**Background**

A supplier of handling and safety equipment equips warehouse crews who lift cartons by hand all day. It wants an unpowered wearable lifting aid, a passive exoskeleton, that takes a carton's weight off the arms and back and helps the wearer rise from a stoop. Suits are shared between shifts, so they are refitted daily.

**Goals**

- Carry 30 kg, 15 kg a side, in cartons about 500 mm wide and 300 mm deep, held against the belly.
- While carrying, each hand pushes or pulls fore and aft with no more than 35 N.
- In a 90 degree stoop, give at least 20 N m of help at the hips, both together.
- Follow the back through 25 degrees of bend without taking a set.
- Leave the hips free: 100 degrees forward, 25 back, 25 outward.
- Last 200,000 lifts at the rated load, and hold 60 kg once on a torso form without lasting bend.

**Constraints**

- Wearers of 160 to 190 cm, whose back lengths differ by 70 mm. The first size fits a waist near 95 cm and a lower thigh of 41 to 45 cm.
- Refitted by hand, without tools. Padding against the back comes off for washing.
- No more than 3 kg, and no more than 75 mm behind the wearer's back.
- Indoor use, with sweat and damp.
- No charging and no supply of any kind.
- 2,000 suits a year. The maker does light metalwork, moulding and sewing. It lays no fibre laminate, and this volume doesn't pay for progressive dies.

---

**Two jobs, two load paths**

Carrying and rising from a stoop load the body differently. A 30 kg carton is 294 N, hanging about 0.41 m in front of the spine: 120 N m. Shoulder straps could carry it, but then the wearer's own back takes all of that moment. I run it past the arms and back instead: hook, cord, overhead boom, spine, hip belt.

For the stoop, sprung hip joints with thigh bars would need pivots in line with each wearer's hips, reset at every shift. Elastic bands behind the thighs use the wearer's own hips as bearings, so they win.

**Where the cords must hang**

The belt buckle stands 262 mm forward of my datum, so a 300 mm carton has its middle at 412. Booms ending above the buckle would be shorter, but over a 504 mm drop each hand would push 147 × 150 / 504 = 44 N. I bring the cords down at 330. The push is then 147 × 82 / 504 = 24 N, or 28 N with the frame at its lowest setting and the carton no lower. Under load the spine bends and carries the tips forward past the carton's middle, which turns the push into a pull of about 10 N.

The cords also lean outward, because the carton is wider than the booms. That is 28 N a side, which the carton itself balances.

**A spine that holds 120 N m and still bends**

A rigid spine needs a lumbar hinge, a spring and stops. A leaf spring is hinge and spring in one, and thin. Aluminium leaves don't work: two 20 mm strips of 7075 as stiff as I need would be 7.3 mm thick, and 25 degrees at the shortest setting would put about 550 MPa in them, against a yield of 503.

Since we lay no laminate, I buy pultruded carbon flats, two of 20 x 6 x 400 mm. The same bend is 820 MPa of their 1,500. They have no holes or notches. A 2.5 mm 7075-T6 plate behind them carries the weight from the height lock to the belt. Together they give 6.2 N m a degree at the longest setting and 8.7 at the shortest, so the full load bends the spine about 20 degrees if the wearer's back gives no help.

At the foot, cross bars hold the leaves in two rows 52 mm apart: 120 N m is 2.3 kN on each row. In a deep stoop the load hangs up to 0.62 m from them, and 182 N m is 3.5 kN. The four M5 belt screws pass through the moulded lumbar plate inside aluminium spacers, so the plastic takes hardly any of this moment.

**Setting the back length**

The leaves slide in two acetal glides 85 mm apart on the yoke, the plate that carries the booms. The booms' moment there, about 110 N m with the cords' lean, is 1.3 kN a glide. Each bears on a 3 mm land across both leaves, 120 mm², so 11 MPa. In a deep stoop, with the load 0.44 m from the lower glide, the upper one takes 1.5 kN, or 13 MPa. Beyond the land the windows flare by 4 degrees, which lets the leaves tilt.

A spring-loaded pin locks the height in one of five holes, 20 mm apart. Its 13 mm collar fills the hole; pressing the button 3 mm pushes the collar clear of the 2.5 mm plate, and the button's 6 mm shank runs in a 6.6 mm slot. The button faces the wearer, so the suit comes off to be reset. I accept that, because the button can't then be pressed in use.

**Ears and booms**

Each ear takes about 50 N m at its boom socket. In 6 mm plate, 63 mm wide less two 4.5 mm holes and their countersinks, that is 50,000 / 296 = 169 MPa, and an estimated 340 at the holes' edges, which leaves little margin over 200,000 lifts. So the yoke is 8 mm plate: 50,000 / 535 = 93 MPa, and 340 × (6 / 8)² = 191 at the edges. This asks for 7075-T6, which cracks in a tight bend: at 12 mm radius the outer skin strains by 8 / 32 = 25%. So the ears are rolled at 72 mm, where it is 8 / 152 = 5.3%. The two bolts beside the height lock have their heads let 2 mm into the plate, since longer bolts would touch the upper cover; the plate is 178 mm wide there, and sees about 70 MPa. The yoke is painted, since anodising costs fatigue strength.

The booms are 22 x 2 mm 6061 tube, bent soft and then aged. At the socket's mouth, 49 N m on 577 mm³ is 85 MPa. The front 160 mm sees 25 N m at most, so it is bored out to a 1 mm wall, at 75 MPa. A bonded plug lines each root past the cross bolt and the socket's mouth. The sockets are sawn from an extrusion and bored.

**Hooks that swing freely**

A 4 mm cord hangs from each acetal boom tip, in a bell of 10 mm radius so that it doesn't bend over an edge. It breaks at 3 kN and carries 147 N. A ladder lock on the hand strap sets the hook's height. The hook is 6 mm C45 rod, hardened and tempered after bending, with a glass-filled nylon grip moulded round it.

**Help from the legs**

Each elastic band is a ring with two strands of 0.45 N/mm. A 90 degree stoop stretches it by 140 mm: 126 N, 90 mm behind the hip, gives 22.7 N m for both legs. The ring is 50 mm wide and shows 139 mm between its links. At 100 degrees, with the leg straps drawn 10 mm tighter, its plain strand is stretched by 166 / 139 = 119%, of the 150% it allows. The other strand has a 23 mm seam that hardly stretches, so it reaches 166 / 116 = 143%; in a ring 12 mm shorter it would be 166 / 104 = 160%. The ring goes round full-width bars of aluminium links, so no screw or rivet pierces the elastic. At the top a stainless link swings on a brass bush, 30 degrees outward and 10 inward from rest, between moulded pegs.

**What 2,000 a year asks of the shapes**

Flat metal is laser cut, so a changed outline needs no tool. Covers, lumbar plate and glides are worth moulds. The two main covers have 1.8 mm walls and 3 degrees of draft, and are screwed on from the body side. Cloth and sheet foam are cut on steel-rule dies, webbing with a hot blade, and the back and lumbar pads are pressed foam. Buckles, ladder locks, spacers, inserts and hook-and-loop tape are bought. There is no wiring; the only lines are the load cords and two short cords that lift the shoulder straps.

**Building it and reaching it again**

The leg anchors go on the lumbar plate first, then the sewn belt. The belt's upper screws stand as studs while seats, leaves, shims and spine plate are stacked; the rear clamp goes on and the lower two screws are driven home. The lumbar cover and pad close the unit. The yoke, with booms fitted, slides down over the leaves, followed by the upper glide, keeper and lock. The upper cover, back pad, harness, leg bands with their cuffs, and hooks follow. The back and lumbar pads pull off their hook-and-loop patches, for washing and to reach the screws.

**Check against the brief**

- 30 kg carried: not shown yet. The bars and screws at the spine's foot must still be worked out for 3.5 kN, and so must the belt's hold on the pelvis: the lumbar pad's top is 92 mm above the belt's middle, so 182 N m presses on the back with about 2 kN or more. Then a first article is to be tested.
- Hand force, 35 N: met, 28 N at worst.
- Hip help, 20 N m: to be tested. It is 22.7 N m if the hips bend by all 90 degrees, but 19 if the back takes 15 of them; the leg straps must then be drawn 10 mm tighter.
- Back bend, 25 degrees: no set by calculation, since even at 30 the leaves see about 985 MPa of their 1,500, and the spine plate, where its windows narrow it, no more than about 300 of its 503. But that bend takes 155 to 218 N m, so without a load the suit keeps the back nearly straight: missed as free movement. Before release I ask the buyer whether crews can work that way; if not, the spine needs a hinge that locks only under load, and only against further bending, which costs weight and depth. How it locks has still to be worked out, and the model doesn't have it.
- Hip freedom: met at 30 degrees back and 30 outward. 100 forward is still open: with the leg straps 10 mm tighter, the elastic's sewn strand is at 166 / 116 = 143%, of the 150% it allows. That is too close for an estimated stretch, so a first article is to be tested; if it fails, the ring must be longer and of stiffer elastic.
- 200,000 lifts: to be tested. The yoke's screw holes are the weak spot, with an estimated 191 MPa at their edges if every lift is of 30 kg. A crack there drops the carton, so if the test starts one, the ears need thicker plate before release.
- 60 kg proof: to be tested. Sections should stay elastic, but hole edges may yield in small spots. Without the torso form the spine would pass 30 degrees.
- Back length, 70 mm: met, 80 mm.
- Waist and thigh: met for this size. The belt is about 94 cm round inside its lining. The cuff is 40 cm inside and lets out by 6.
- No tools, washable padding: met.
- Mass, 3 kg: to be weighed. The pieces add up to about 2.77 kg, which leaves only 0.23 for a hinge in the spine.
- Depth, 75 mm: met, 57 mm at the lumbar unit and at the upper one.
- Sweat and damp: to be tested; exposed aluminium is anodised or painted, and the hooks are coated.
- No supply: met.
- 2,000 a year, with no laminating or progressive dies: met, since the leaves are bought and flat metal is laser cut.

design.py (build123d, millimetres) builds the pieces and their assembly, and ends with product, the parts list, where each made piece names the folder of its shop programs. Its other words: bodies: what moves as one, the first standing still; joins: how the copies of a body hold; joints: a tree, each at 0 in the pose drawn; after: joints that move first; holds_by: the pair that keeps a setting, or hand, or load; stops: copies that meet at the end of a range; couples: gears, screws, belts and cables; springs: their two ends; cables: drawn only; order: each copy with the way it comes from, and how far; show: about six seconds of the product at work; stands: false if it is held, hung or bolted down; mounted: what a wall, door or bench holds; flexes: a piece that bends as the hinge; slings: cloth or cord fast to two bodies; carries: the load of its use; yearly: how many are made in a year; spec: the ratings, loads, sizes and flows of such a product; drives: what moves each axis; tools: tool points with their payload. Part 1 of 3:

FILE: design.py
"""Passive lifting exoskeleton: a spine on two carbon leaf springs, two shoulder booms with carton hooks, two elastic leg links.

The wearer faces +y, with the right hand at +x. Of each pair, copy 1 is the left one and copy 2 the right one.
"""

import math
from functools import cache
from typing import NamedTuple

from build123d import *


# ---------------------------------------------------------------- sizes
# Outlines are corners (x, y, radius); a half outline is the right side, from the bottom up.

CLEAR_M4, CLEAR_M5, CLEAR_M6, CLEAR_TAPPING = 4.5, 5.5, 6.6, 4.0
SINK_M4, SINK_M5 = 9.2, 11.4  # seats of ISO 10642 heads
INSERT_HOLE, INSERT_LENGTH, INSERT_BOSS = 6.4, 9.5, 13  # for an M5 heat-set insert, 7.1 across its knurl
THIN_SHEET = 1.5
CLOSURE_THICK, PAD_TAPE = 2, (40, 25)  # both halves of a hook-and-loop tape, closed

# Moulded covers
COVER_WALL, COVER_DRAFT, COVER_CROWN, COVER_BLEND = 1.8, 3, 1200, 4  # depth and crown
BOSS_D, PILOT_D, PILOT_TAPER = 7, 2.9, 0.6  # for 3.5 mm thread-forming screws

# Upper shell; its y runs up from the shell's lower edge
SHELL_Z = 855
SHELL_RIM = [(87, 0, 32), (104, 110, 200), (105, 154, 20), (67, 172, 30), (50, 193, 18)]
SHELL_FACE = [(75, 10, 24), (92, 110, 190), (93, 147, 18), (63, 166, 45), (46, 187, 14)]
SHELL_HEIGHTS = (17, 28, 33)  # of the wall, the bevel's crest and the crown
SHELL_SCREW_AT = [(91, 120), (65, 42)]  # through the yoke
BACK_PAD = [(85, -3, 32), (102, 110, 200), (102, 147, 12), (42, 147, 10), (42, 192, 12)]
BACK_PAD_THICK, BUTTON_WELL = 16, 24
BACK_PAD_BOLSTER = [(77, 6, 1), (85, 18, 20), (99.5, 106, 1), (80, 68, 10), (77, 60, 20)]
BACK_PAD_TAPES = [(50, 68), (66, 124)]

# Yoke, with the ears that carry the booms
PLATE_THICK, PLATE_BEND_R = 8, 72  # 7075-T6 plate cracks in a tight bend
EAR_ANGLE, EAR_ROOT, EAR_LENGTH = 30, 138.64, 70.7
EAR_INNER, EAR_OUTER = 57, 112
YOKE_GAP = 43  # half the room between the ears' roots
YOKE_NOTCH = [(YOKE_GAP, 185, 12), (YOKE_GAP, 124, 30), (13, 104, 20)]
YOKE_FOOT = [(47, 3, 5), (49, 22, 20), (71, 39, 12), (77, 73, 40), (100, 117, 30)]
YOKE_WINDOW = [(33, 15, 14), (43, 41, 20), (18, 88, 16)]  # between the two glides
EAR_WINDOW = (72, 90, 35.5, 64.7)  # its sides, and its ends along the ear; behind the boom
STRAP_SCREW_X, STRAP_SCREW_AT, STRAP_SCREW_PITCH = 98.5, 49.68, 14

# Spine; its y is the height above the floor
SPINE_FOOT, SPINE_HALF = 564, 58.5
SPINE_THICK = 2.5
SPINE_ROOT, SPINE_KEYWAY = [(38, SPINE_FOOT, 5), (38, 604, 30)], (24, 582, 612, 10)  # the window lets a boss of the cover pass
SPINE_EDGE = [(54, 640, 30), (41, 712, 80), (SPINE_HALF, 860, 4)]
SPINE_WINDOWS = [[(27, 821, 2.5), (27, 732, 80), (29.5, 704, 1.3), (32.5, 732, 80), (41, 801, 12)],
                 [(41.5, 822, 3.5), (46, 842, 20), (46, 857, 5), (29, 857, 5)]]
SPINE_HEAD = [(46, 882, 30), (46, 963, 12)]
SPINE_SCREW = (32, 649)

# Leaf springs, on the body side of the spine's middle web, and their clamp in the lumbar unit
LEAF_WIDTH, LEAF_THICK, LEAF_LENGTH = 20, 6, 400  # a stock flat of pultruded carbon
LEAF_FOOT, LEAF_GAP, LEAF_FRONT, LEAF_STAND_OFF = 560, 10, 1, 2.5
CLAMP_WIDTH, SEAT_THICK, CLAMP_THICK = 16, 6, 8

# Torso length: glides and height lock, whose button is pressed from the body side with the suit off
LOWER_GLIDE_AT, GLIDE_LENGTH, GLIDE_BED, GLIDE_PLAY = 11, 16, 2.7, 0.2
GLIDE_LAND, GLIDE_FLARE, GLIDE_SCREW_X = 3, 4, 42  # a window's bearing land, and the angle at which it opens to both ends
POST_X, POST_SLOT = 32.5, 10.6
KEEPER_THICK, KEEPER_MIDDLE, KEEPER_END = 6, 34, 16
KEEPER_RECESS = 2  # lets the heads of the keeper's bolts into the yoke, so that their ends clear the cover
LOCK_AT, LOCK_PITCH, LOCK_STEPS, LOCK_STROKE, OVERRUN = 96, 20, 5, 3, 0.2
BUTTON_D, BUTTON_PROUD, COLLAR_D, COLLAR_LENGTH, FLANGE_D, FLANGE_THICK = 6, 6, 13, SPINE_THICK, 15.5, 1.5
STEM_D, TAIL_D, TAIL_LENGTH, LOCK_PLAY, LOCK_SLOT = 7, 5, 5, 0.4, 6.6
SPRING_WIRE, SPRING_D, SPRING_COILS, SPRING_FREE, SPRING_FITTED = 0.8, 9.5, 4, 15, 10
BRIDGE_THICK, BRIDGE_WIDTH, BRIDGE_TOP, BRIDGE_SLOPE, BRIDGE_BEND_R = 2, 15, 8, 25, 2.5

# Booms; a bender's table is rows of (feed, turn, bend)
SOCKET_X, SOCKET_AT = 83, 0
SOCKET_WIDTH, SOCKET_LENGTH, SOCKET_AXIS, SOCKET_FLOOR, SOCKET_PLAY = 31, 32, 16.5, 3, 0.2
SOCKET_SCREW_AT, SOCKET_SCREW_Y, SOCKET_THREAD = 7, 11.5, 8.5
CROSS_BOLT_AT = 26
BOOM_D, BOOM_WALL, BOOM_BEND_R = 22, 2, 44
BOOM_TABLE = [(71.2, 132, 39), (57, 69, 35.5), (197, 0, 0)]  # it reaches past the belt, to stand over a carried carton
NOSE_BORE, NOSE_DEPTH = 20, 160  # the front end bears little moment, and is bored out
PLUG_FLANGE, PLUG_SPIGOT, PLUG_BORE, PLUG_BORE_DEPTH, BOND_GAP = 1, 36, 14, 26, 0.2
TIP_HEAD, TIP_CORNER, TIP_SPIGOT, TIP_BORE, TIP_BORE_DEPTH = 20, 4, 16, 15, 18
TIP_PIN_D, TIP_PIN_AT, TIP_CORD_AT = 3, 7, 10
TIP_LEAD_IN, TIP_PLAY = 1, 0.3
CORD_D, CORD_HOLE, KNOT_D, KNOT_DEPTH = 4, 5, 10, 7
FLARE_R, FLARE_ANGLE = 10, 60  # the bell that the load cord swings in
LIFTER_AT, GROMMET = 170, (7, 4, 10, 1.5)  # from the boom's end; the bush's shank and flange, across and long
GROMMET_GRIP = 0.1
LEAD_IN, DRILL_POINT = 0.5, 118

# Lumbar unit; its y is the height above the floor
LUMBAR_Z = 518
LUMBAR_RIM = [(42, LUMBAR_Z, 40), (104, 542, 12), (102, 593, 16), (37, 661, 8)]
LUMBAR_FACE = [(39, 524, 36), (96, 548, 7), (95, 590, 11), (34, 655, 5)]
LUMBAR_HEIGHTS = (20, 27, 31)
LUMBAR_SCREW, KEY_HOLE = (48, 531), 9  # a third screw stands behind the middle of the belt
WELL_D = 14
LUMBAR_FLOOR, RIB_HEIGHT, RIB_THICK, FENCE_X = 2, 9, 1.4, 41
PANEL = [(45, 513, 150), (107, 528, 26), (103, 582, 80), (81, 644, 150), (62, 697, 24)]
PANEL_THICK = 1.5
LUMBAR_PAD, LUMBAR_PAD_THICK, LUMBAR_PAD_TAPES = [(51, 522, 20), (51, 690, 24)], 22, (540, 668)

# Belt; it and the cuffs are each one of several sizes
BELT_Z = 598
BELT_SCREW, BELT_HOLE = (30.2, 26), 10.5
SPACER_D, SPACER_BORE, SPACER_PLAY, SPACER_BOSS = 10, 5.3, 0.2, 14
BELT_HEIGHTS, BELT_MARGIN = (92, 78, 70), 5  # at the back, the side and the front
BELT_SEAM = 5  # of the band beyond the stiffener, for the edge stitching
BAND_THICK, STIFFENER_THICK, BELT_PAD_THICK, LINING_THICK = 1.5, 1, 5, 3
BELT_BACK, BELT_WING, BELT_FRONT, BELT_GAP = 60, 52, 73.4, 12
WAIST_STRAP, WAIST_TAPE = (45, 1.5), 38

# Harness
SHOULDER_WIDTH, SHOULDER_PAD_THICK, SHOULDER_LEAN, SHOULDER_X = 54, 8, 20, 96
STRAP_CLAMP, STRAP_RING = (26, 12, 3), (4, 8, 1)  # the ring is DIN 988
WEBBING, WIDE_WEBBING, WEBBING_THICK, TAPE_THICK = 15, 20, 1.5, 1
SEAM_GAP = 0.1  # between two layers of one strap that are sewn together
SLOT_PLAY = 1  # of webbing in a slot
LADDER_RAIL, LADDER_BAR, LADDER_PITCH, LADDER_LIP, LADDER_RISE = 2.5, 3.8, 10, 21, 6

# Leg links
ANCHOR_AT, ANCHOR_LEAN, ANCHOR_SWING = (67.5, 578.5), 13, (-10, 30)  # pin
LINK_HEEL, LINK_SHOULDER, PEG_D, PEG_CORE, PEG_AT = (-9, 6.5), (11, 14), 8, 4, 19
LINK_THICK, LINK_BAR_AT, LINK_BAR = 2, 18, 3.4
BUSH_D, BUSH_FLANGE, BUSH_FLANGE_THICK, BUSH_PLAY, END_PLAY = 8, 13, 1.3, 0.4, 0.2
LADDER_AT = 65
LAP = 1.5  # widths of webbing by which a loaded end overlaps
FITTING_EDGE = [(0, 10, 2), (17.5, 29, 4), (27, 28, 2.5)]
FITTING_LENGTH, FITTING_HEIGHT, FITTING_WALL = 27, 7, 1.4
BAND_LINK_THICK, NARROW_BAR, WIDE_BAR, BAND_SLOT, BAR_GRIP = 3, 4, 5, 3.5, 0.2
FITTING_SCREW, FITTING_BOSS, FITTING_PILOT, FITTING_CLEAR = (13, 10), 4.6, 1.7, 2.5  # for 2.2 mm screws
ELASTIC_WIDTH, ELASTIC_THICK, ELASTIC_SHOWN, ELASTIC_LAP = 50, 1.5, 139, 24
BUCKLE_DROP = 3
CLIP_WIDTH, CLIP_THICK, CLIP_END = 14, 1, 5
RIVET_D, RIVET_HOLE, RIVET_AT, RIVET_PITCH = 2.5, 2.6, 13, 6.5
CUFF_AT, CUFF_LEAN, CUFF_TAPER = (107, 70.5), 5.5, 2.35
CUFF_HEIGHT, CUFF_MARGIN, CUFF_RISE = 122, 13, (0, 0, 0, 3.5, 5, 3.5, 0, 0, 0)
CUFF_FACETS, CUFF_R, CUFF_FLAT, CUFF_GAP = 8, 59, 8, 3
CUFF_PAD_THICK, CUFF_BAND_THICK, CUFF_FLAP_THICK, CUFF_TAPE = 5, 1, 1.5, 75
HIP_AT = (90, 108, 440)  # the wearer's hip

# Hooks
HOOK_AT, HOOK_BAR, HOOK_UP = (273, 385, 674), (0.21, 0.84, 0.5), (0, -0.5, 0.84)
HOOK_D, HOOK_BEND_R, HOOK_SPAN, HOOK_LEG, HOOK_PRONG, HOOK_ANGLE = 6, 9, 90, 19, 42, 113
GRIP_SLEEVE, GRIP_WEB, GRIP_DROP, GRIP_TOP, GRIP_BAR = 11, 4, 13, 38, 6
SLEEVE_WALL, SLEEVE_LENGTH = 0.7, 40
ADJUSTER_NOSE = (-14, -8, 9)  # from, to and diameter of the barrel that the cord is knotted behind


class Buckle(NamedTuple):
    """A side-release buckle: its webbing, the distance and diameter of its bars, the room for an eye, its thickness and rating."""
    webbing: float
    length: float
    bar: float
    room: float
    thick: float
    newtons: int


WAIST_BUCKLE = Buckle(WAIST_STRAP[0], 60, 5.9, 7, 11, 1200)
CHEST_BUCKLE = Buckle(WIDE_WEBBING, 38, 3.9, 4.5, 8, 500)
LEG_BUCKLE = Buckle(WEBBING, 24, 2.9, 3.3, 7, 400)

# ---------------------------------------------------------------- outlines


def sin(degrees):
    return math.sin(math.radians(degrees))


def cos(degrees):
    return math.cos(math.radians(degrees))


def flipped(corners):
    return [(-x, *rest) for x, *rest in reversed(corners)]


def whole(half):
    return [*half, *flipped(half)]


def lowered(corners, by):
    return [(x, y - by, *rest) for x, y, *rest in corners]


def neighbours(corners):
    """Each corner, with the unit directions of the edges that reach it and leave it."""
    for before, corner, after in zip([corners[-1], *corners], corners, [*corners[1:], corners[0]]):
        here = Vector(*corner[:2])
        yield corner, (here - Vector(*before[:2])).normalized(), (Vector(*after[:2]) - here).normalized()


def inset(corners, by):
    """An anticlockwise outline moved inward."""
    moved = []
    for (x, y, radius), come, go in neighbours(corners):
        mitre = Vector(-come.Y - go.Y, come.X + go.X) * (by / (1 + come.dot(go)))
        moved.append((x + mitre.X, y + mitre.Y, max(radius - math.copysign(by, come.cross(go).Z), 0.5)))
    return moved


def outline(corners, z=0):
    """The face inside an outline."""
    with BuildSketch() as sketch:
        Polygon(*[corner[:2] for corner in corners], align=None)
        for x, y, radius in corners:
            if radius:
                fillet(sketch.vertices().sort_by_distance((x, y, 0))[0], radius)
    return Pos(0, 0, z) * sketch.face()


def tapered(corners, z0, z1, draft):
    """A prism that narrows from z0 to z1."""
    narrow = inset(corners, abs(z1 - z0) * math.tan(math.radians(draft)))
    return Solid.make_loft([outline(corners, z0).outer_wire(), outline(narrow, z1).outer_wire()], ruled=True)


def rectangle(x0, x1, y0, y1, radius=0):
    return [(x0, y0, radius), (x1, y0, radius), (x1, y1, radius), (x0, y1, radius)]


def post(x, y, z0, z1, d0, d1):
    """A cone along z, d0 across at z0 and d1 at z1."""
    base = Plane((x, y, z0), z_dir=(0, 0, z1 - z0))
    if d0 == d1:
        return Solid.make_cylinder(d0 / 2, abs(z1 - z0), base)
    return Solid.make_cone(d0 / 2, d1 / 2, abs(z1 - z0), base)


def pairs(points):
    return [(side * x, y) for x, y in points for side in (-1, 1)]


# ---------------------------------------------------------------- flat blanks, and how they fold


class Fold(NamedTuple):
    """A bend of a blank: a point on its middle line, the direction across it, its angle (up is +) and inside radius."""
    x: float
    y: float
    heading: float
    angle: float
    radius: float


class Blank(NamedTuple):
    """A flat piece with its bends. place: where the flat lies in the piece; marks: named frames in the piece."""
    thickness: float
    corners: list
    holes: list = ()
    windows: list = ()
    folds: list = ()
    place: Location = Location()
    marks: dict = {}


def k_factor(radius, thickness):
    return 0.38 if radius <= thickness else 0.43 if radius <= 3 * thickness else 0.5


def allowance(fold, thickness):
    return math.radians(abs(fold.angle)) * (fold.radius + k_factor(fold.radius, thickness) * thickness)


def fold_start(fold, thickness):
    """The frame at which a bend begins, with x across it."""
    return Pos(fold.x, fold.y) * Rot(0, 0, fold.heading) * Pos(-allowance(fold, thickness) / 2, 0)


def fold_move(fold, thickness, share=1):
    """How the flat moves beyond that share of a bend."""
    axis = thickness + fold.radius if fold.angle > 0 else -fold.radius
    start = fold_start(fold, thickness)
    turn = Pos(0, 0, axis) * Rot(0, -fold.angle * share, 0) * Pos(-allowance(fold, thickness) * share, 0, -axis)
    return start * turn * start.inverse()


def flat_face(blank):
    with BuildSketch() as sketch:
        add(outline(blank.corners))
        for window in blank.windows:
            add(outline(window), mode=Mode.SUBTRACT)
        for x, y, d in blank.holes:
            with Locations((x, y)):
                Circle(d / 2, mode=Mode.SUBTRACT)
    return sketch.face()


def bend_zone(face, fold, thickness):
    """The solids in one bend, through cross sections of the blank."""
    start, width = fold_start(fold, thickness), allowance(fold, thickness)
    local, count = start.inverse() * face, max(6, round(abs(fold.angle) / 8))
    rows = []
    for k in range(count + 1):
        u = width * k / count
        cuts = local.intersect(Edge.make_line((u, -300), (u, 300))).edges()
        rows.append(sorted(sorted(end.Y for end in cut.vertices()) for cut in cuts))
    for spans in zip(*rows):
        sections = []
        for k, (v0, v1) in enumerate(spans):
            u = width * k / count
            section = Wire.make_polygon([(u, v0, 0), (u, v1, 0), (u, v1, thickness), (u, v0, thickness)])
            sections.append(fold_move(fold, thickness, k / count) * start * section)
        if all(math.dist(span, spans[0]) < 1e-6 for span in spans):
            height = thickness + fold.radius if fold.angle > 0 else -fold.radius
            axis = Axis((0, 0, height), (0, -fold.angle, 0)).located(start)
            yield Solid.revolve(Face(sections[0]), abs(fold.angle), axis)
        else:
            yield Solid.make_loft(sections)


def folded(blank):
    """The blank, bent from one end to the other."""
    face = flat_face(blank)
    thickness, place, rest, solids = blank.thickness, blank.place, face, []
    for fold in blank.folds:
        start = fold_start(fold, thickness)
        before = start * Pos(-1000, 0) * Face.make_rect(2000, 2000)
        after = start * Pos(1000 + allowance(fold, thickness), 0) * Face.make_rect(2000, 2000)
        solids += [place * Solid.extrude(flat, (0, 0, thickness)) for flat in rest.intersect(before).faces()]
        solids += [place * zone for zone in bend_zone(face, fold, thickness)]
        rest, place = Compound(rest.intersect(after).faces()), place * fold_move(fold, thickness)
    solids += [place * Solid.extrude(flat, (0, 0, thickness)) for flat in rest.faces()]
    return solids[0].fuse(*solids[1:], tol=1e-4) if blank.folds else solids[0]


def sheet_piece(blank):
    with BuildPart() as piece:
        add(folded(blank))
    return piece.part


def mirrored(piece):
    with BuildPart() as other:
        add(piece)
        mirror(about=Plane.XZ, mode=Mode.REPLACE)
    return other.part


# ---------------------------------------------------------------- straps: a course of runs and bends along the underside


class Run(NamedTuple):
    length: float


class Bend(NamedTuple):
    """Up (+) or down, at this radius of the underside, about a line that is skewed from square."""
    angle: float
    radius: float
    skew: float = 0


class Width(NamedTuple):
    """A corner of the outline: the width here, a turn to the left in the flat, a shift of the edges to the left."""
    width: float
    turn: float = 0
    shift: float = 0


class Mark(NamedTuple):
    name: str


class Punch(NamedTuple):
    d: float
    along: float = 0
    across: float = 0


def layer(steps, lift):
    """The same course for a layer whose underside lies that much higher."""
    return [s._replace(radius=s.radius - lift * math.copysign(1, s.angle)) if isinstance(s, Bend) else s for s in steps]


def narrowed(steps, by):
    return [s._replace(width=s.width - by) if isinstance(s, Width) else s for s in steps]


def turned_over(steps, thickness):
    """The same bends, toward the other face."""
    return [s._replace(angle=-s.angle, radius=s.radius - math.copysign(thickness, s.angle)) if isinstance(s, Bend) else s for s in steps]


EYE_CLOSE = 30


def eye(bar, thickness, gap=SEAM_GAP):
    """A loop up and over a bar, which comes down on the strap again to be sewn. Its mark lies under the bar."""
    outside = bar / 2 + thickness
    drop = outside * (1 + cos(EYE_CLOSE)) - thickness * (1 - cos(EYE_CLOSE)) - 2 * thickness - gap
    return [Bend(180 + EYE_CLOSE, outside), Run(drop / sin(EYE_CLOSE)), Bend(-EYE_CLOSE, thickness)]


def eye_length(bar, thickness, gap=SEAM_GAP):
    over, down, back = eye(bar, thickness, gap)
    return (over.radius + back.radius) * sin(EYE_CLOSE) + down.length * cos(EYE_CLOSE)


def joggle(rise, thickness):
    """A step of the course, up by that much."""
    slope = (rise - 3 * thickness * (1 - cos(EYE_CLOSE))) / sin(EYE_CLOSE)
    return [Bend(EYE_CLOSE, 2 * thickness), Run(slope), Bend(-EYE_CLOSE, thickness)]


def blended(corners, end_radius):
    """Rounds a strap's outline: its four ends to end_radius, the corners between into long curves."""
    out = []
    for k, ((x, y, is_end), come, go) in enumerate(neighbours(corners)):
        turn = come.get_angle(go)
        room = min(math.dist((x, y), corners[(k + step) % len(corners)][:2]) for step in (-1, 1))
        if is_end:
            out.append((x, y, end_radius))
        elif turn > 0.05:
            out.append((x, y, math.floor(0.45 * room / math.tan(math.radians(turn / 2)))))
    return out


def strap(thickness, steps, origin, end_radius=0.5):
    """The blank that follows these steps. The piece's origin is the mark of that name."""
    here, bent = Location(), Location()
    left, right, holes, folds, marks = [], [], [], [], {}
    for step in steps:
        if isinstance(step, Run):
            here *= Pos(step.length, 0)
        elif isinstance(step, Bend):
            inside = step.radius - thickness if step.angle > 0 else step.radius
            fold = Fold(0, 0, here.orientation.Z + step.skew, step.angle, inside)
            half = Pos(allowance(fold, thickness) / cos(step.skew) / 2, 0)
            middle = (here * half).position
            folds.append(fold._replace(x=middle.X, y=middle.Y))
            here, bent = here * half * half, bent * fold_move(folds[-1], thickness)
        elif isinstance(step, Width):
            here *= Rot(0, 0, step.turn / 2)
            for side, edge in ((1, left), (-1, right)):
                corner = (here * Pos(0, (step.shift + side * step.width / 2) / cos(step.turn / 2))).position
                edge.append((corner.X, corner.Y))
            here *= Rot(0, 0, step.turn / 2)
        elif isinstance(step, Punch):
            centre = (here * Pos(step.along, step.across)).position
            holes.append((centre.X, centre.Y, step.d))
        else:
            marks[step.name] = bent * here
    ends = (0, len(right) - 1)
    corners = [(*corner, k in ends) for edge in (right, left[::-1]) for k, corner in enumerate(edge)]
    place = marks[origin].inverse()
    return Blank(thickness, blended(corners, end_radius), holes, (), folds, place, {name: place * at for name, at in marks.items()})


def tape(width, thickness, steps, origin):
    """A straight length of woven tape, which keeps both selvedges; it turns aside only by skewed bends."""
    return strap(thickness, [Width(width), *steps, Width(width)], origin, 0)


def rod_course(table, radius):
    """The centre line of a bent rod or tube, and the frame at the start of each row; x is the heading."""
    here, edges, frames = Location(), [], []
    for feed, turn, angle in table:
        frames.append(here)
        start, here = here.position, here * Pos(feed, 0) * Rot(turn, 0, 0)
        edges.append(Edge.make_line(start, here.position))
        if angle:
            arc = [here * Pos(0, 0, radius) * Rot(0, -angle * share, 0) * Pos(0, 0, -radius) for share in (0, 0.5, 1)]
            edges.append(Edge.make_three_point_arc(*(at.position for at in arc)))
            here = arc[-1]
    return Wire(edges), [*frames, here]


# ---------------------------------------------------------------- places


def upright(y, z):
    """A frame on the wearer's back, with its y up and its z rearward."""
    return Plane((0, y, z), x_dir=(1, 0, 0), z_dir=(0, -1, 0)).location


def reflected(v):
    return Vector(-v.X, v.Y, v.Z)


def leftward(at):
    """The place on the left side of a piece that is symmetric about, or mirrored in, its own XZ plane."""
    plane = Plane(at)
    return Plane(reflected(plane.origin), x_dir=reflected(plane.x_dir), z_dir=reflected(plane.z_dir)).location


def both(at):
    return [leftward(at), at]


def both_across(at):
    """Left and right for a piece that is symmetric about its own YZ plane."""
    return [leftward(at) * Rot(0, 0, 180), at]


FLIP = Rot(180, 0, 0)
ALONG_X = Rot(0, 90, 0)
YOKE_Y = LEAF_FRONT + GLIDE_PLAY / 2 + GLIDE_BED
SHELL = upright(YOKE_Y, SHELL_Z)
YOKE_FRONT = SHELL * Pos(0, 0, -PLATE_THICK)
LUMBAR = upright(RIB_HEIGHT, LUMBAR_Z)
LEAF_Y, SPINE_Y = LEAF_FRONT - LEAF_THICK / 2, LEAF_FRONT - LEAF_THICK - LEAF_STAND_OFF
LEAF_X = (LEAF_GAP + LEAF_WIDTH) / 2
SPINE_REAR = YOKE_Y - SPINE_Y + SPINE_THICK
POST_LENGTH = SPINE_REAR + GLIDE_PLAY

# ---------------------------------------------------------------- covers


def tray(rim, face, heights, wall=0):
    """A cover's body: a drafted wall, a bevel and a crowned face. With wall, the room inside it."""
    shoulder, crest, crown = heights
    low, sink = -wall / 2, 0.4 * wall
    lean = math.tan(math.radians(COVER_DRAFT))
    foot, waist, top = inset(rim, wall + low * lean), inset(rim, wall + shoulder * lean), inset(face, wall)
    beyond = [tuple(b + 0.4 * (b - a) for a, b in zip(lower, upper)) for lower, upper in zip(waist, top)]
    rows = [(foot, low), (waist, shoulder - sink), (beyond, crest + 0.4 * (crest - shoulder) - sink), (beyond, crown + 2)]
    middle = (min(y for _, y, _ in face) + max(y for _, y, _ in face)) / 2
    with BuildPart() as body:
        loft([outline(corners, z) for corners, z in rows], ruled=True)
        with Locations((0, middle, crown - COVER_CROWN)):
            Sphere(COVER_CROWN - wall, rotation=(90, 0, -90), mode=Mode.INTERSECT)
        crease = body.faces().filter_by(GeomType.SPHERE)[0].edges()
        fillet(crease, COVER_BLEND - wall)
    return body.part


def cover_room(room, screws, height):
    """The room in a cover, less the bosses for its screws, which are rows of (x, y, height of the boss's face)."""
    with BuildPart() as core:
        add(room)
        add([post(x, y, z, height, BOSS_D, BOSS_D + PILOT_TAPER) - post(x, y, z, height, PILOT_D, PILOT_D - PILOT_TAPER) for x, y, z in screws],
            mode=Mode.SUBTRACT)
    return core.part


def mouth(x0, x1, y0, y1, height):
    """A notch in a cover's rim."""
    return tapered(rectangle(x0, x1, y0, y1, 1.5), -0.5, height, COVER_DRAFT)


SHELL_SCREWS = pairs(SHELL_SCREW_AT)


@cache
def upper_cover_forms():
    """The outside of the upper cover, and what is hollow from its rim."""
    rim, face = whole(SHELL_RIM), whole(SHELL_FACE)
    screws = [(x, y, 0) for x, y in SHELL_SCREWS]
    with BuildPart() as hollow:
        add(cover_room(tray(rim, face, SHELL_HEIGHTS, COVER_WALL), screws, SHELL_HEIGHTS[2]))
        add(mouth(-SPINE_HALF - 1.5, SPINE_HALF + 1.5, -4, 10, SPINE_REAR + 1.5))
    return tray(rim, face, SHELL_HEIGHTS), hollow.part


def make_upper_cover():
    outside, hollow = upper_cover_forms()
    with BuildPart() as cover:
        add(outside)
        add(hollow, mode=Mode.SUBTRACT)
    return cover.part


SPINE_SCREWS = lowered(pairs([SPINE_SCREW]), LUMBAR_Z)
LUMBAR_COVER_SCREWS = lowered([*pairs([LUMBAR_SCREW]), (0, BELT_Z)], LUMBAR_Z)
BELT_SCREWS = [(x, y) for x, y in pairs([(BELT_SCREW[0], -BELT_SCREW[1]), BELT_SCREW])]
ANCHOR_PINS = lowered(pairs([ANCHOR_AT]), LUMBAR_Z)
SPACERS = lowered(BELT_SCREWS, LUMBAR_Z - BELT_Z)
CLAMP_ROWS = lowered([(0, BELT_Z - BELT_SCREW[1]), (0, BELT_Z + BELT_SCREW[1])], LUMBAR_Z)
# Heights above the lumbar plate's floor, from the body side rearward: seat, leaf, shim, spine
LEAF_BED, SPINE_BED = RIB_HEIGHT - LEAF_FRONT, RIB_HEIGHT - SPINE_Y
SPACER_TOP, SPINE_SEAT = LEAF_BED - SEAT_THICK, SPINE_BED + SPINE_THICK
BELT_FACE = -LUMBAR_FLOOR - PANEL_THICK - BAND_THICK - STIFFENER_THICK
LUMBAR_OUTLINE = lowered(whole(LUMBAR_RIM), LUMBAR_Z)
STRAP_MOUTH = (56, 112, -4, 42, 15.5)  # x, y and height of the notch that an anchor tab swings in


@cache
def lumbar_cover_forms():
    """The outside of the lumbar cover, with the wells over the spine screws, and what is hollow from its rim."""
    face, top = lowered(whole(LUMBAR_FACE), LUMBAR_Z), LUMBAR_HEIGHTS[2]
    wells, floor = SPINE_SCREWS, SPINE_SEAT + 1
    x0, x1, *rest = STRAP_MOUTH
    with BuildPart() as outside:
        add(tray(LUMBAR_OUTLINE, face, LUMBAR_HEIGHTS))
        add([post(x, y, floor, top, WELL_D, WELL_D + 0.6) for x, y in wells], mode=Mode.SUBTRACT)
    with BuildPart() as hollow:
        add(cover_room(tray(LUMBAR_OUTLINE, face, LUMBAR_HEIGHTS, COVER_WALL), [(x, y, 0) for x, y in LUMBAR_COVER_SCREWS], top))
        add([post(x, y, floor, top, WELL_D + 3, WELL_D + 4) for x, y in wells], mode=Mode.SUBTRACT)
        add(mouth(-55.5, 55.5, wells[0][1] - 16, wells[0][1] + 16, SPINE_SEAT + 0.5))
        add([mouth(x0, x1, *rest), mouth(-x1, -x0, *rest)])
    return outside.part, hollow.part


def make_lumbar_cover():
    outside, hollow = lumbar_cover_forms()
    with BuildPart() as cover:
        add(outside)
        add(hollow, mode=Mode.SUBTRACT)
    return cover.part


# ---------------------------------------------------------------- lumbar frame


def rib(start, end):
    along = Vector(*end) - Vector(*start)
    at = Plane((*start, 0), x_dir=along, z_dir=(0, 0, 1)).location
    return at * tapered(rectangle(0, along.length, -RIB_THICK / 2, RIB_THICK / 2, 0.5), 0, RIB_HEIGHT - 0.5, 1)


def stop_peg(swing):
    """Where the right anchor link's flank arrives at that end of its swing."""
    heel, flank = Vector(*LINK_HEEL), (Vector(*LINK_SHOULDER) - Vector(*LINK_HEEL)).normalized()
    peg = heel + flank * PEG_AT + Vector(-flank.Y, flank.X) * (PEG_D / 2 + 0.05)
    at = (Pos(*ANCHOR_PINS[1]) * Rot(0, 0, ANCHOR_LEAN - 90 + swing) * Pos(peg.X, math.copysign(peg.Y, swing))).position
    return at.X, at.Y


def make_lumbar_plate():
    """Carries the leg anchors and the cover. The belt is bolted through it to the leaves' clamp, on spacers, so it takes none of their
    moment. Pegs stop the anchor links, and the leaves stand on two more."""
    pegs = pairs([*map(stop_peg, ANCHOR_SWING), (LEAF_X, LEAF_FOOT - LUMBAR_Z - PEG_D / 2 - 0.1)])
    seats = [(SPINE_SCREWS, INSERT_BOSS, INSERT_HOLE, SPINE_BED), (ANCHOR_PINS, INSERT_BOSS, INSERT_HOLE, RIB_HEIGHT),
             (SPACERS, SPACER_BOSS, SPACER_D + SPACER_PLAY, SPACER_TOP - SPACER_PLAY)]
    knee, shoulder = (FENCE_X, pegs[-1][1]), (FENCE_X, CLAMP_ROWS[1][1] + CLAMP_WIDTH / 2)
    ribs = [(pegs[-1], knee), (knee, shoulder), (shoulder, SPINE_SCREWS[1]),
            (ANCHOR_PINS[1], shoulder), (ANCHOR_PINS[1], (FENCE_X, ANCHOR_PINS[1][1]))]
    with BuildPart() as plate:
        add(tapered(LUMBAR_OUTLINE, 0, -LUMBAR_FLOOR, COVER_DRAFT))
        for places, boss, _, height in seats:
            add([post(x, y, 0, height, boss + 0.35, boss) for x, y in places])
        add([post(x, y, 0, RIB_HEIGHT + LINK_THICK, PEG_D + 0.2, PEG_D) for x, y in pegs])
        add([post(x, y, 0, RIB_HEIGHT, 2 * RIB_THICK + 0.3, 2 * RIB_THICK) for x, y in pairs([knee, shoulder])])
        add([rib(*pegs[-2:]), *[rib((side * a[0], a[1]), (side * b[0], b[1])) for side in (-1, 1) for a, b in ribs]])
        for places, _, bore, _ in [*seats[1:], (LUMBAR_COVER_SCREWS, None, CLEAR_TAPPING, None)]:
            with Locations(*places):
                Hole(bore / 2)
        with Locations(*[(x, y, SPINE_BED) for x, y in SPINE_SCREWS]):
            Hole(INSERT_HOLE / 2, INSERT_LENGTH)
        add([post(x, y, SPINE_BED - INSERT_LENGTH, -LUMBAR_FLOOR, INSERT_HOLE, CLEAR_M5) for x, y in SPINE_SCREWS], mode=Mode.SUBTRACT)
        add([post(x, y, 0, RIB_HEIGHT + LINK_THICK, PEG_CORE - 0.2, PEG_CORE) for x, y in pegs], mode=Mode.SUBTRACT)
    return plate.part


@cache
def spine_blank():
    stations = [SHELL_Z + LOCK_AT - k * LOCK_PITCH for k in range(LOCK_STEPS)]
    reach, (half, low, high, corner) = SPACER_D / 2 + OVERRUN, SPINE_KEYWAY
    slot = rectangle(-LOCK_SLOT / 2, LOCK_SLOT / 2, stations[-1], stations[0])
    post_slot = rectangle(POST_X - POST_SLOT / 2, POST_X + POST_SLOT / 2, stations[-1] - reach, stations[0] + reach, SPACER_D / 2)
    bolts = [*pairs([SPINE_SCREW]), *lowered(BELT_SCREWS, -BELT_Z)]
    holes = [(x, z, CLEAR_M5) for x, z in bolts] + [(0, z, COLLAR_D + LOCK_PLAY) for z in stations]
    right = [*SPINE_WINDOWS, post_slot]
    windows = [lowered(w, SPINE_FOOT) for w in (*right, *map(flipped, right), slot, rectangle(-half, half, low, high, corner))]
    return Blank(SPINE_THICK, lowered(whole([*SPINE_ROOT, *SPINE_EDGE, *SPINE_HEAD]), SPINE_FOOT), lowered(holes, SPINE_FOOT), windows)


def make_spine():
    return sheet_piece(spine_blank())


def make_leaf():
    """As sold, without a hole or notch: its fibres run unbroken from end to end."""
    with BuildPart() as leaf:
        Box(LEAF_WIDTH, LEAF_LENGTH, LEAF_THICK, align=(Align.CENTER, Align.MIN, Align.MIN))
        chamfer(leaf.edges().group_by(Axis.Y)[-1], LEAD_IN)
    return leaf.part


CLAMP_BOLTS = pairs([(BELT_SCREW[0], 0)])


def bar_blank(thickness, pierced=True):
    """A bar across both leaves, between two belt bolts."""
    half = CLAMP_WIDTH / 2
    return Blank(thickness, rectangle(-BELT_SCREW[0] - half, BELT_SCREW[0] + half, -half, half, half - 1),
                 [(x, y, CLEAR_M5) for x, y in CLAMP_BOLTS if pierced])


def make_leaf_seat():
    return sheet_piece(bar_blank(SEAT_THICK))


def make_leaf_shim():
    return sheet_piece(bar_blank(LEAF_STAND_OFF))


def make_leaf_clamp():
    """Behind the spine's foot, where the leaves' ends kick rearward; the lower belt bolts screw into it."""
    with BuildPart() as clamp:
        add(folded(bar_blank(CLAMP_THICK, pierced=False)))
        with Locations(*CLAMP_BOLTS):
            Hole(5 / 2)
    return clamp.part


# ---------------------------------------------------------------- upper frame

GLIDES = (LOWER_GLIDE_AT, LOCK_AT)
GLIDE_SCREWS, POSTS = pairs([(GLIDE_SCREW_X, LOWER_GLIDE_AT)]), pairs([(POST_X, LOCK_AT)])
EAR_ARC = allowance(Fold(0, 0, 90, -EAR_ANGLE, PLATE_BEND_R), PLATE_THICK)
EAR_FOLD = Fold(0, EAR_ROOT + EAR_ARC / 2, 90, -EAR_ANGLE, PLATE_BEND_R)
EAR_FLAT = EAR_ROOT + EAR_ARC
EAR_MOVE = fold_move(EAR_FOLD, PLATE_THICK)
SOCKET_BOLTS = pairs([(SOCKET_X + side * SOCKET_SCREW_Y, EAR_FLAT + SOCKET_AT + SOCKET_SCREW_AT) for side in (-1, 1)])
CROSS_BOLTS = pairs([(SOCKET_X, EAR_FLAT + SOCKET_AT + CROSS_BOLT_AT)])
STRAP_BOLTS = pairs([(STRAP_SCREW_X, EAR_FLAT + STRAP_SCREW_AT + side * STRAP_SCREW_PITCH / 2) for side in (-1, 1)])
EAR_SINKS = [EAR_MOVE * Pos(x, y) for x, y in SOCKET_BOLTS + CROSS_BOLTS]
YOKE_SINKS = [*[(at, CLEAR_M4, SINK_M4) for at in EAR_SINKS], *[(Pos(x, y, KEEPER_RECESS), CLEAR_M5, SINK_M5) for x, y in POSTS]]


def on_ear(x, along):
    """A frame on the rear face of the right ear, with x up the ear."""
    return YOKE_FRONT * EAR_MOVE * Pos(x, EAR_FLAT + along, PLATE_THICK) * Rot(0, 0, 90)


@cache
def yoke_blank():
    """Two legs reach down to the lower glide, so that it bears on the plate itself at every height setting.
    Behind the cover the ears widen inward, where they take the booms' whole moment."""
    top, (inner, outer, start, end) = EAR_FLAT + EAR_LENGTH, EAR_WINDOW
    half = [*YOKE_FOOT, (102, 166, 30), (EAR_OUTER, 192, 30), (EAR_OUTER, top, 10), (EAR_INNER, top, 10),
            (EAR_INNER, 197, 10), *YOKE_NOTCH]
    holes = [(0, LOCK_AT, BUTTON_D + LOCK_PLAY), *[(x, y, CLEAR_M4) for x, y in STRAP_BOLTS]]
    window = rectangle(inner, outer, EAR_FLAT + start, EAR_FLAT + end, 5)
    return Blank(PLATE_THICK, whole(half), holes, [window, flipped(window), whole(YOKE_WINDOW)], [EAR_FOLD])


YOKE_DRILLED = SHELL_SCREWS + GLIDE_SCREWS


def make_yoke():
    with BuildPart() as yoke:
        add(folded(yoke_blank()))
        with Locations(*[Pos(x, y) * FLIP for x, y in POSTS]):
            Hole(SINK_M5 / 2, KEEPER_RECESS)
        for at, d, sink in YOKE_SINKS:
            with Locations(at * FLIP):
                CounterSinkHole(d / 2, sink / 2, PLATE_THICK + 1, 90)
        with Locations(*[(x, y, PLATE_THICK) for x, y in YOKE_DRILLED]):
            Hole(CLEAR_TAPPING / 2, PLATE_THICK + 1)
    return yoke.part


GLIDE_HEIGHT = YOKE_Y - SPINE_Y - GLIDE_PLAY / 2
GLIDE_OUTLINE = whole([(GLIDE_SCREW_X - 7, -GLIDE_LENGTH / 2, 6), (GLIDE_SCREW_X + 4, -3.5, 3), (GLIDE_SCREW_X + 4, 3.5, 3),
                       (GLIDE_SCREW_X - 7, GLIDE_LENGTH / 2, 6)])


def glide_window(x, way, reach):
    """One half of a leaf's way through a glide, from the middle to y = way * reach."""
    def section(y, grow):
        half, low = (LEAF_WIDTH + GLIDE_PLAY) / 2 + grow / 2, GLIDE_BED - grow
        high = GLIDE_BED + LEAF_THICK + GLIDE_PLAY + grow
        return Wire.make_polygon([(x - half, way * y, low), (x + half, way * y, low), (x + half, way * y, high), (x - half, way * y, high)])

    flare = (reach - GLIDE_LAND / 2) * math.tan(math.radians(GLIDE_FLARE))
    return Solid.make_loft([section(0, 0), section(GLIDE_LAND / 2, 0), section(reach, flare)], ruled=True)


@cache
def glide_forms():
    """The outside of a glide, and its holes for the lock's button, the two posts and its own screws."""
    holes = [(0, BUTTON_D + LOCK_PLAY), *pairs([(POST_X, SPACER_D + SPACER_PLAY), (GLIDE_SCREW_X, PILOT_D - 0.2)])]
    return tapered(GLIDE_OUTLINE, 0, GLIDE_HEIGHT, 1), Compound([post(x, 0, 0, GLIDE_HEIGHT, d + 0.2, d) for x, d in holes])


def make_leaf_glide():
    """A closed sleeve round both leaves. It only lines them: the lower one is pressed on the yoke, the upper one on the keeper.
    The windows flare, so that the leaves can tilt in them as they bend. The lower one is screwed on; the upper one sits on the
    keeper's two posts, captive between yoke and spine."""
    outside, holes = glide_forms()
    with BuildPart() as glide:
        add(outside)
        add(holes, mode=Mode.SUBTRACT)
        add([glide_window(side * LEAF_X, way, GLIDE_LENGTH) for side in (-1, 1) for way in (-1, 1)], mode=Mode.SUBTRACT)
    return glide.part


def keeper_blank():
    # Bolted at both ends behind the spine and the upper glide, it takes the pull of the booms' moment
    end, waist = POST_X + KEEPER_END / 2, FLANGE_D / 2
    half = [(waist, -KEEPER_MIDDLE / 2, 20), (end, 1 - KEEPER_END / 2, 6), (end, KEEPER_END / 2 - 1, 6), (waist, KEEPER_MIDDLE / 2, 20)]
    return Blank(KEEPER_THICK, whole(half), [(0, 0, FLANGE_D + 1), *[(x, 0, CLEAR_M5) for x, _ in POSTS]])


def make_keeper():
    return sheet_piece(keeper_blank())


KEEPER_TOP = POST_LENGTH + KEEPER_THICK
BRIDGE_SEAT = SPINE_REAR + FLANGE_THICK + SPRING_FITTED


@cache
def bridge_blank():
    # A hat on the keeper that seats the lock spring and guides the pin's tail
    rise, inside = BRIDGE_SEAT - KEEPER_TOP, BRIDGE_BEND_R
    arcs = 2 * inside + BRIDGE_THICK
    slope = (rise - arcs * (1 - cos(BRIDGE_SLOPE))) / sin(BRIDGE_SLOPE)
    foot = POST_X - BRIDGE_TOP - slope * cos(BRIDGE_SLOPE) - arcs * sin(BRIDGE_SLOPE)
    half = [Run(BRIDGE_TOP), Bend(-BRIDGE_SLOPE, inside), Run(slope), Bend(BRIDGE_SLOPE, inside + BRIDGE_THICK), Run(foot),
            Punch(CLEAR_M5), Run(7.5), Width(BRIDGE_WIDTH)]
    return strap(BRIDGE_THICK, [*half[::-1], Mark("pin"), Punch(TAIL_D + 0.5), *half], "pin", 4)


def make_lock_bridge():
    return sheet_piece(bridge_blank())


# The pin's origin is the face of its flange, which rests on the spine
BUTTON_END, STEM_TOP = -SPINE_REAR - PLATE_THICK - BUTTON_PROUD, FLANGE_THICK + SPRING_FITTED - LOCK_STROKE
LOCK_PIN_STEPS = [(BUTTON_D, BUTTON_END, -COLLAR_LENGTH), (COLLAR_D, -COLLAR_LENGTH, 0), (FLANGE_D, 0, FLANGE_THICK),
                  (STEM_D, FLANGE_THICK, STEM_TOP), (TAIL_D, STEM_TOP, STEM_TOP + TAIL_LENGTH)]


def turned(steps):
    """A stepped shaft along z, from rows of (diameter, from, to)."""
    with BuildPart() as shaft:
        for d, z0, z1 in steps:
            with Locations((0, 0, (z0 + z1) / 2)):
                Cylinder(d / 2, z1 - z0)
    return shaft.part


def rims(piece, d, *heights):
    """The round edges of that diameter at those heights."""
    return [e for e in piece.edges().filter_by(GeomType.CIRCLE)
            if abs(2 * e.radius - d) < 1e-3 and any(abs(e.arc_center.Z - z) < 1e-3 for z in heights)]


def make_lock_pin():
    with BuildPart() as pin:
        add(turned(LOCK_PIN_STEPS))
        chamfer(rims(pin, BUTTON_D, BUTTON_END) + rims(pin, COLLAR_D, -COLLAR_LENGTH) + rims(pin, TAIL_D, STEM_TOP + TAIL_LENGTH), LEAD_IN)
    return pin.part


def make_lock_spring():
    with BuildPart() as spring:
        with BuildSketch():
            Circle(SPRING_D / 2)
            Circle(SPRING_D / 2 - SPRING_WIRE, mode=Mode.SUBTRACT)
        extrude(amount=SPRING_FITTED)
    return spring.part


def pillow(corners, thick, edge):
    """A moulded pad: a drafted side that rolls over into its face."""
    with BuildPart() as pad:
        add(tapered(corners, 0, thick, 5))
        fillet(pad.faces().sort_by(Axis.Z)[-1].edges(), edge)
    return pad.part


def tape_pocket(x, y):
    """Room for a hook-and-loop patch in the back of a pad."""
    half_x, half_y = (size / 2 + 0.5 for size in PAD_TAPE)
    return tapered(rectangle(x - half_x, x + half_x, y - half_y, y + half_y, 1), -0.5, CLOSURE_THICK, 5)

@cache
def back_pad_forms():
    """z points to the wearer. Steps behind close the shell above and beside the yoke; pockets take screw heads and tapes."""
    step = rectangle(3 - YOKE_GAP, YOKE_GAP - 3, BACK_PAD[-1][1] - 26, BACK_PAD[-1][1] - 2, 11)
    with BuildPart() as outside:
        add(pillow(whole(BACK_PAD), BACK_PAD_THICK, 8))
        add(tapered(rectangle(-9, 9, 16, 176, 8), BACK_PAD_THICK + 1, BACK_PAD_THICK - 6, 20), mode=Mode.SUBTRACT)
        add(post(0, LOCK_AT, 0, BACK_PAD_THICK, BUTTON_WELL, BUTTON_WELL + 4), mode=Mode.SUBTRACT)
        add([tapered(corners, 0, 0.2 - PLATE_THICK, 3) for corners in (step, BACK_PAD_BOLSTER, flipped(BACK_PAD_BOLSTER))])
    return outside.part, Compound([*[post(x, y, -0.5, 3.5, 9, 8) for x, y in YOKE_DRILLED], *[tape_pocket(*at) for at in pairs(BACK_PAD_TAPES)]])


def make_back_pad():
    outside, hollow = back_pad_forms()
    with BuildPart() as pad:
        add(outside)
        add(hollow, mode=Mode.SUBTRACT)
    return pad.part


# ---------------------------------------------------------------- booms

SOCKET = on_ear(SOCKET_X, SOCKET_AT)
BOOM_ROOT = SOCKET * Pos(SOCKET_FLOOR + PLUG_FLANGE, 0, SOCKET_AXIS)
BOOM_LINE, BOOM_FRAMES = rod_course(BOOM_TABLE, BOOM_BEND_R)
BOOM_BORE = BOOM_D - 2 * BOOM_WALL
PLUG_D, TIP_SPIGOT_D = BOOM_BORE - BOND_GAP, NOSE_BORE - TIP_PLAY
PLUG_THREAD_END = PLUG_SPIGOT - PLUG_BORE_DEPTH - (PLUG_BORE - 6) / 2 / math.tan(math.radians(DRILL_POINT / 2))
ROOT_BOLT = CROSS_BOLT_AT - SOCKET_FLOOR - PLUG_FLANGE
PLUG_CROSS_HOLE = Pos(PLUG_D / 2, 0, ROOT_BOLT) * ALONG_X
SOCKET_TOP = SOCKET_AXIS + SOCKET_WIDTH / 2
SOCKET_SECTION = [(-SOCKET_WIDTH / 2, 0, 1), (SOCKET_WIDTH / 2, 0, 1),
                  *[(side * SOCKET_WIDTH / 2, SOCKET_TOP, SOCKET_WIDTH / 2 - 0.1) for side in (1, -1)]]


def tip_frame():
    """At the end of the right boom, with z along it and x upward."""
    end = Plane(BOOM_ROOT * BOOM_FRAMES[-1])
    up = Vector(0, 0, 1) - end.x_dir * end.x_dir.Z
    return Plane(end.origin, x_dir=up, z_dir=end.x_dir).location


TIP = tip_frame()
TIP_IN_BOOM = BOOM_ROOT.inverse() * TIP
LIFTER_MOUTH = Pos(-BOOM_D / 2, 0, -LIFTER_AT) * Rot(0, -90, 0)
NOSE_POINT = NOSE_BORE / 2 / math.tan(math.radians(DRILL_POINT / 2))
# Drilled holes: the frame at the mouth, with z out of the work; diameter; depth
BOOM_HOLES = [(Pos(ROOT_BOLT, 0, BOOM_D / 2), CLEAR_M4, BOOM_D + 2),
              (TIP_IN_BOOM * Pos(0, BOOM_D / 2, -TIP_PIN_AT) * Rot(-90, 0, 0), TIP_PIN_D, BOOM_D + 2),
              (TIP_IN_BOOM * LIFTER_MOUTH, GROMMET[0] - GROMMET_GRIP, 6)]
# The cord bush's flange lies inside the tube, so that the cord's knot draws it onto the wall
GROMMET_SEAT = LIFTER_MOUTH * Pos(0, 0, math.sqrt(BOOM_BORE ** 2 - GROMMET[2] ** 2) / 2 - BOOM_D / 2)


def make_boom_socket():
    """The cross bolt passes the ear, the foot and the boom with clearance, and screws into the far wall."""
    with BuildPart() as socket:
        extrude(Plane.YZ * outline(SOCKET_SECTION), SOCKET_LENGTH, dir=(1, 0, 0))
        with Locations(Pos(SOCKET_LENGTH, 0, SOCKET_AXIS) * ALONG_X):
            CounterBoreHole(CLEAR_M6 / 2, (BOOM_D + SOCKET_PLAY) / 2, SOCKET_LENGTH - SOCKET_FLOOR)
        chamfer(socket.faces().sort_by(Axis.X)[-1].inner_wires()[0].edges(), LEAD_IN)
        with Locations(Pos(CROSS_BOLT_AT, 0) * FLIP):
            Hole(CLEAR_M4 / 2, SOCKET_AXIS)
            Hole(4 / 2)
        with Locations(*[Pos(SOCKET_SCREW_AT, side * SOCKET_SCREW_Y) * FLIP for side in (-1, 1)]):
            Hole(4 / 2, SOCKET_THREAD)
            Hole(3.3 / 2, SOCKET_THREAD + 1.5)
    return socket.part


def make_right_boom():
    with BuildPart() as boom:
        with BuildSketch(Plane.YZ):
            Circle(BOOM_D / 2)
            Circle(BOOM_BORE / 2, mode=Mode.SUBTRACT)
        sweep(path=BOOM_LINE)
        with Locations(TIP_IN_BOOM):
            Hole(NOSE_BORE / 2, NOSE_DEPTH)
        add(TIP_IN_BOOM * post(0, 0, -NOSE_DEPTH, -NOSE_DEPTH - NOSE_POINT, NOSE_BORE, 0), mode=Mode.SUBTRACT)
        for at, d, depth in BOOM_HOLES:
            with Locations(at):
                Hole(d / 2, depth)
    return boom.part


def make_left_boom():
    return mirrored(make_right_boom())


def make_root_plug():
    """Lines the boom past the cross bolt and the socket's mouth, where the moment is greatest; the end screw draws it to the socket's floor.
    It is bonded in up to its flange, with a waxed pin through both cross holes while the epoxy cures."""
    with BuildPart() as plug:
        add(turned([(BOOM_D - BOND_GAP, -PLUG_FLANGE, 0), (PLUG_D, 0, PLUG_SPIGOT)]))
        chamfer(rims(plug, PLUG_D, PLUG_SPIGOT), LEAD_IN)
        with Locations((0, 0, PLUG_SPIGOT)):
            Hole(PLUG_BORE / 2, PLUG_BORE_DEPTH)
        with Locations((0, 0, PLUG_SPIGOT - PLUG_BORE_DEPTH)):
            CounterSinkHole(6 / 2, PLUG_BORE / 2, counter_sink_angle=DRILL_POINT)
        with Locations(PLUG_CROSS_HOLE):
            Hole(CLEAR_M4 / 2)
    return plug.part


TIP_SECTION = rectangle(-BOOM_D / 2, BOOM_D / 2, -BOOM_D / 2, BOOM_D / 2, TIP_CORNER)
FLARE_DEPTH = FLARE_R * sin(FLARE_ANGLE)


def make_boom_tip():
    """A square head on a spigot. The load cord's knot seats in the counterbore, and the cord swings in the bell below it."""
    throat, under = CORD_HOLE / 2, -BOOM_D / 2
    rim = (under, throat + FLARE_R * (1 - cos(FLARE_ANGLE)))
    with BuildPart() as tip:
        extrude(outline(TIP_SECTION), TIP_HEAD, dir=(0, 0, 1))
        add(turned([(TIP_SPIGOT_D, -TIP_SPIGOT, 0)]))
        chamfer(rims(tip, TIP_SPIGOT_D, -TIP_SPIGOT), TIP_LEAD_IN)
        with Locations(Pos(0, 0, -TIP_SPIGOT) * FLIP):
            Hole(TIP_BORE / 2, TIP_BORE_DEPTH)
        with Locations(Pos(BOOM_D / 2, 0, TIP_CORD_AT) * ALONG_X):
            CounterBoreHole(throat, KNOT_D / 2, KNOT_DEPTH)
        with Locations(Pos(BOOM_D / 2 - KNOT_DEPTH, 0, TIP_CORD_AT) * ALONG_X):
            CounterSinkHole(throat, KNOT_D / 2, KNOT_DEPTH, DRILL_POINT)
        with BuildSketch(Plane.XY.offset(TIP_CORD_AT)):
            with BuildLine():
                Polyline(rim, (under, 0), (under + FLARE_DEPTH, 0), (under + FLARE_DEPTH, throat))
                RadiusArc((under + FLARE_DEPTH, throat), rim, FLARE_R)
            make_face()
        revolve(axis=Axis((0, 0, TIP_CORD_AT), (1, 0, 0)), mode=Mode.SUBTRACT)
        with Locations(Pos(0, 0, -TIP_PIN_AT) * Rot(90, 0, 0)):
            Hole(TIP_PIN_D / 2)
    return tip.part


# ---------------------------------------------------------------- belt

BELT = upright(RIB_HEIGHT + LUMBAR_FLOOR + PANEL_THICK + BAND_THICK, BELT_Z)
BELT_REAR = Bend(-55, 105)
BELT_ROUND = [Run(26), Bend(-35, 97), Run(5), Width(BELT_HEIGHTS[1]), Run(5), Bend(-90, 105), Mark("front")]
BELT_WING_STEPS = [Width(BELT_HEIGHTS[0]), Mark("wing"), Run(BELT_BACK - BELT_WING), BELT_REAR, *BELT_ROUND,
                   Run(BELT_FRONT - BELT_GAP), Width(BELT_HEIGHTS[2])]
BELT_PUNCHES = [Punch(KEY_HOLE), *[Punch(BELT_HOLE, x, y) for x, y in BELT_SCREWS]]


def round_the_waist(wing, thickness, end_radius):
    half = [Run(BELT_WING), *wing]
    return strap(thickness, [*half[::-1], Mark("back"), *BELT_PUNCHES, *half], "back", end_radius)


@cache
def belt_band_blank():
    return round_the_waist(narrowed(BELT_WING_STEPS, 2 * BELT_MARGIN), BAND_THICK, 12)


@cache
def belt_stiffener_blank():
    # Keeps the band from curling, as in a rucksack's belt, and stops short of the belly. The load goes into the pelvis
    # through the lumbar pad and the tightened belt, not through this strip's torsion
    wing = [*BELT_WING_STEPS[:BELT_WING_STEPS.index(Width(BELT_HEIGHTS[1]))], Run(3), Width(BELT_HEIGHTS[1])]
    return round_the_waist(layer(narrowed(wing, 2 * (BELT_MARGIN + BELT_SEAM)), -STIFFENER_THICK), STIFFENER_THICK, 7)


@cache
def belt_pad_blank():
    # Lies on the band from end to end, and is sewn to it, with its lining, along both edges and across the front end.
    # The stiffener is shut in between those seams, and is drawn bedded in the pad's back
    return strap(BELT_PAD_THICK, layer(BELT_WING_STEPS, -BELT_PAD_THICK), "wing", 6)


@cache
def belt_lining_blank():
    # Spacer mesh
    return strap(LINING_THICK, layer(BELT_WING_STEPS, -BELT_PAD_THICK - LINING_THICK), "wing", 6)


WAIST_BAR = WAIST_BUCKLE.bar + 0.1
WAIST_EYE_AT = BELT_FRONT - WAIST_BUCKLE.length / 2
WAIST_FLANK = [s for s in BELT_ROUND if not isinstance(s, Width)]


@cache
def waist_strap_blank():
    """Sewn on the right wing, through the buckle, and back on itself by hook and loop."""
    width, thick = WAIST_STRAP
    out = layer([BELT_REAR._replace(angle=-38), *WAIST_FLANK], BAND_THICK)
    home = layer([BELT_REAR._replace(angle=-32), *WAIST_FLANK[:-1]], BAND_THICK + 2 * thick + CLOSURE_THICK)
    home = [s._replace(angle=-s.angle) if isinstance(s, Bend) else s for s in reversed(home)]
    return tape(width, thick, [Run(4), *out, Run(WAIST_EYE_AT), *eye(WAIST_BAR, thick, CLOSURE_THICK),
                               Run(WAIST_EYE_AT - eye_length(WAIST_BAR, thick, CLOSURE_THICK)), *home, Run(4)], "front")


@cache
def waist_tab_blank():
    width, thick = WAIST_STRAP
    return tape(width, thick, [Run(4), *layer([BELT_ROUND[-2]._replace(angle=-40)], BAND_THICK), Mark("front"), Run(WAIST_EYE_AT),
                               *eye(WAIST_BAR, thick), Run(26)], "front")


def belt_plate_blank():
    x, y = BELT_SCREW
    return Blank(THIN_SHEET, rectangle(-x - 10, x + 10, -y - 10, y + 10, 8), [(*at, CLEAR_M5) for at in BELT_SCREWS],
                 [rectangle(10 - x, x - 10, 4 - y, y - 4, 6)])


def panel_blank():
    holes = [(x, y, BELT_HOLE) for x, y in SPACERS] + [(x, y, KEY_HOLE) for x, y in LUMBAR_COVER_SCREWS]
    return Blank(PANEL_THICK, lowered(whole(PANEL), LUMBAR_Z), holes)


@cache
def lumbar_pad_forms():
    """z points to the wearer. The belt runs through a channel behind, and its plate lies in a pocket."""
    half, depth = BELT_HEIGHTS[0] / 2 - BELT_MARGIN + 1, BAND_THICK + STIFFENER_THICK
    x, y = BELT_SCREW
    with BuildPart() as hollow:
        add(tapered(rectangle(-60, 60, -half, half, 2), -0.5, depth, 5))
        add(tapered(rectangle(-x - 12, x + 12, -y - 12, y + 12, 8), 0, depth + THIN_SHEET + 3, 5))
        add([tape_pocket(0, z - BELT_Z) for z in LUMBAR_PAD_TAPES])
    return pillow(lowered(whole(LUMBAR_PAD), BELT_Z), LUMBAR_PAD_THICK, 12), hollow.part


def make_lumbar_pad():
    outside, hollow = lumbar_pad_forms()
    with BuildPart() as pad:
        add(outside)
        add(hollow, mode=Mode.SUBTRACT)
    return pad.part


def make_belt_band():
    return sheet_piece(belt_band_blank())


def make_belt_stiffener():
    return sheet_piece(belt_stiffener_blank())


def make_belt_pad():
    return sheet_piece(belt_pad_blank())


def make_belt_lining():
    return sheet_piece(belt_lining_blank())


def make_waist_strap():
    return sheet_piece(waist_strap_blank())


def make_waist_tab():
    return sheet_piece(waist_tab_blank())


def make_belt_plate():
    return sheet_piece(belt_plate_blank())


def make_lumbar_panel():
    return sheet_piece(panel_blank())


# ---------------------------------------------------------------- harness

LADDER_EYE = LADDER_BAR + 0.2
UNDER_LADDER = Pos(LADDER_PITCH, 0, LADDER_RISE - LADDER_EYE / 2 - WEBBING_THICK)
ROUND_LADDER = eye(LADDER_EYE, WEBBING_THICK)
# A tail's end is folded back and sewn, too thick to run through its lock
TAIL_STOP = [*turned_over(eye(2 * WEBBING_THICK, WEBBING_THICK), WEBBING_THICK), Run(8)]
SHOULDER = on_ear(SHOULDER_X, STRAP_SCREW_AT) * Pos(0, 0, -PLATE_THICK - BAND_THICK) * Rot(0, 0, -SHOULDER_LEAN)
SHOULDER_BOLTS = [(Rot(0, 0, SHOULDER_LEAN) * Pos(side * STRAP_SCREW_PITCH / 2, SHOULDER_X - STRAP_SCREW_X)).position for side in (-1, 1)]
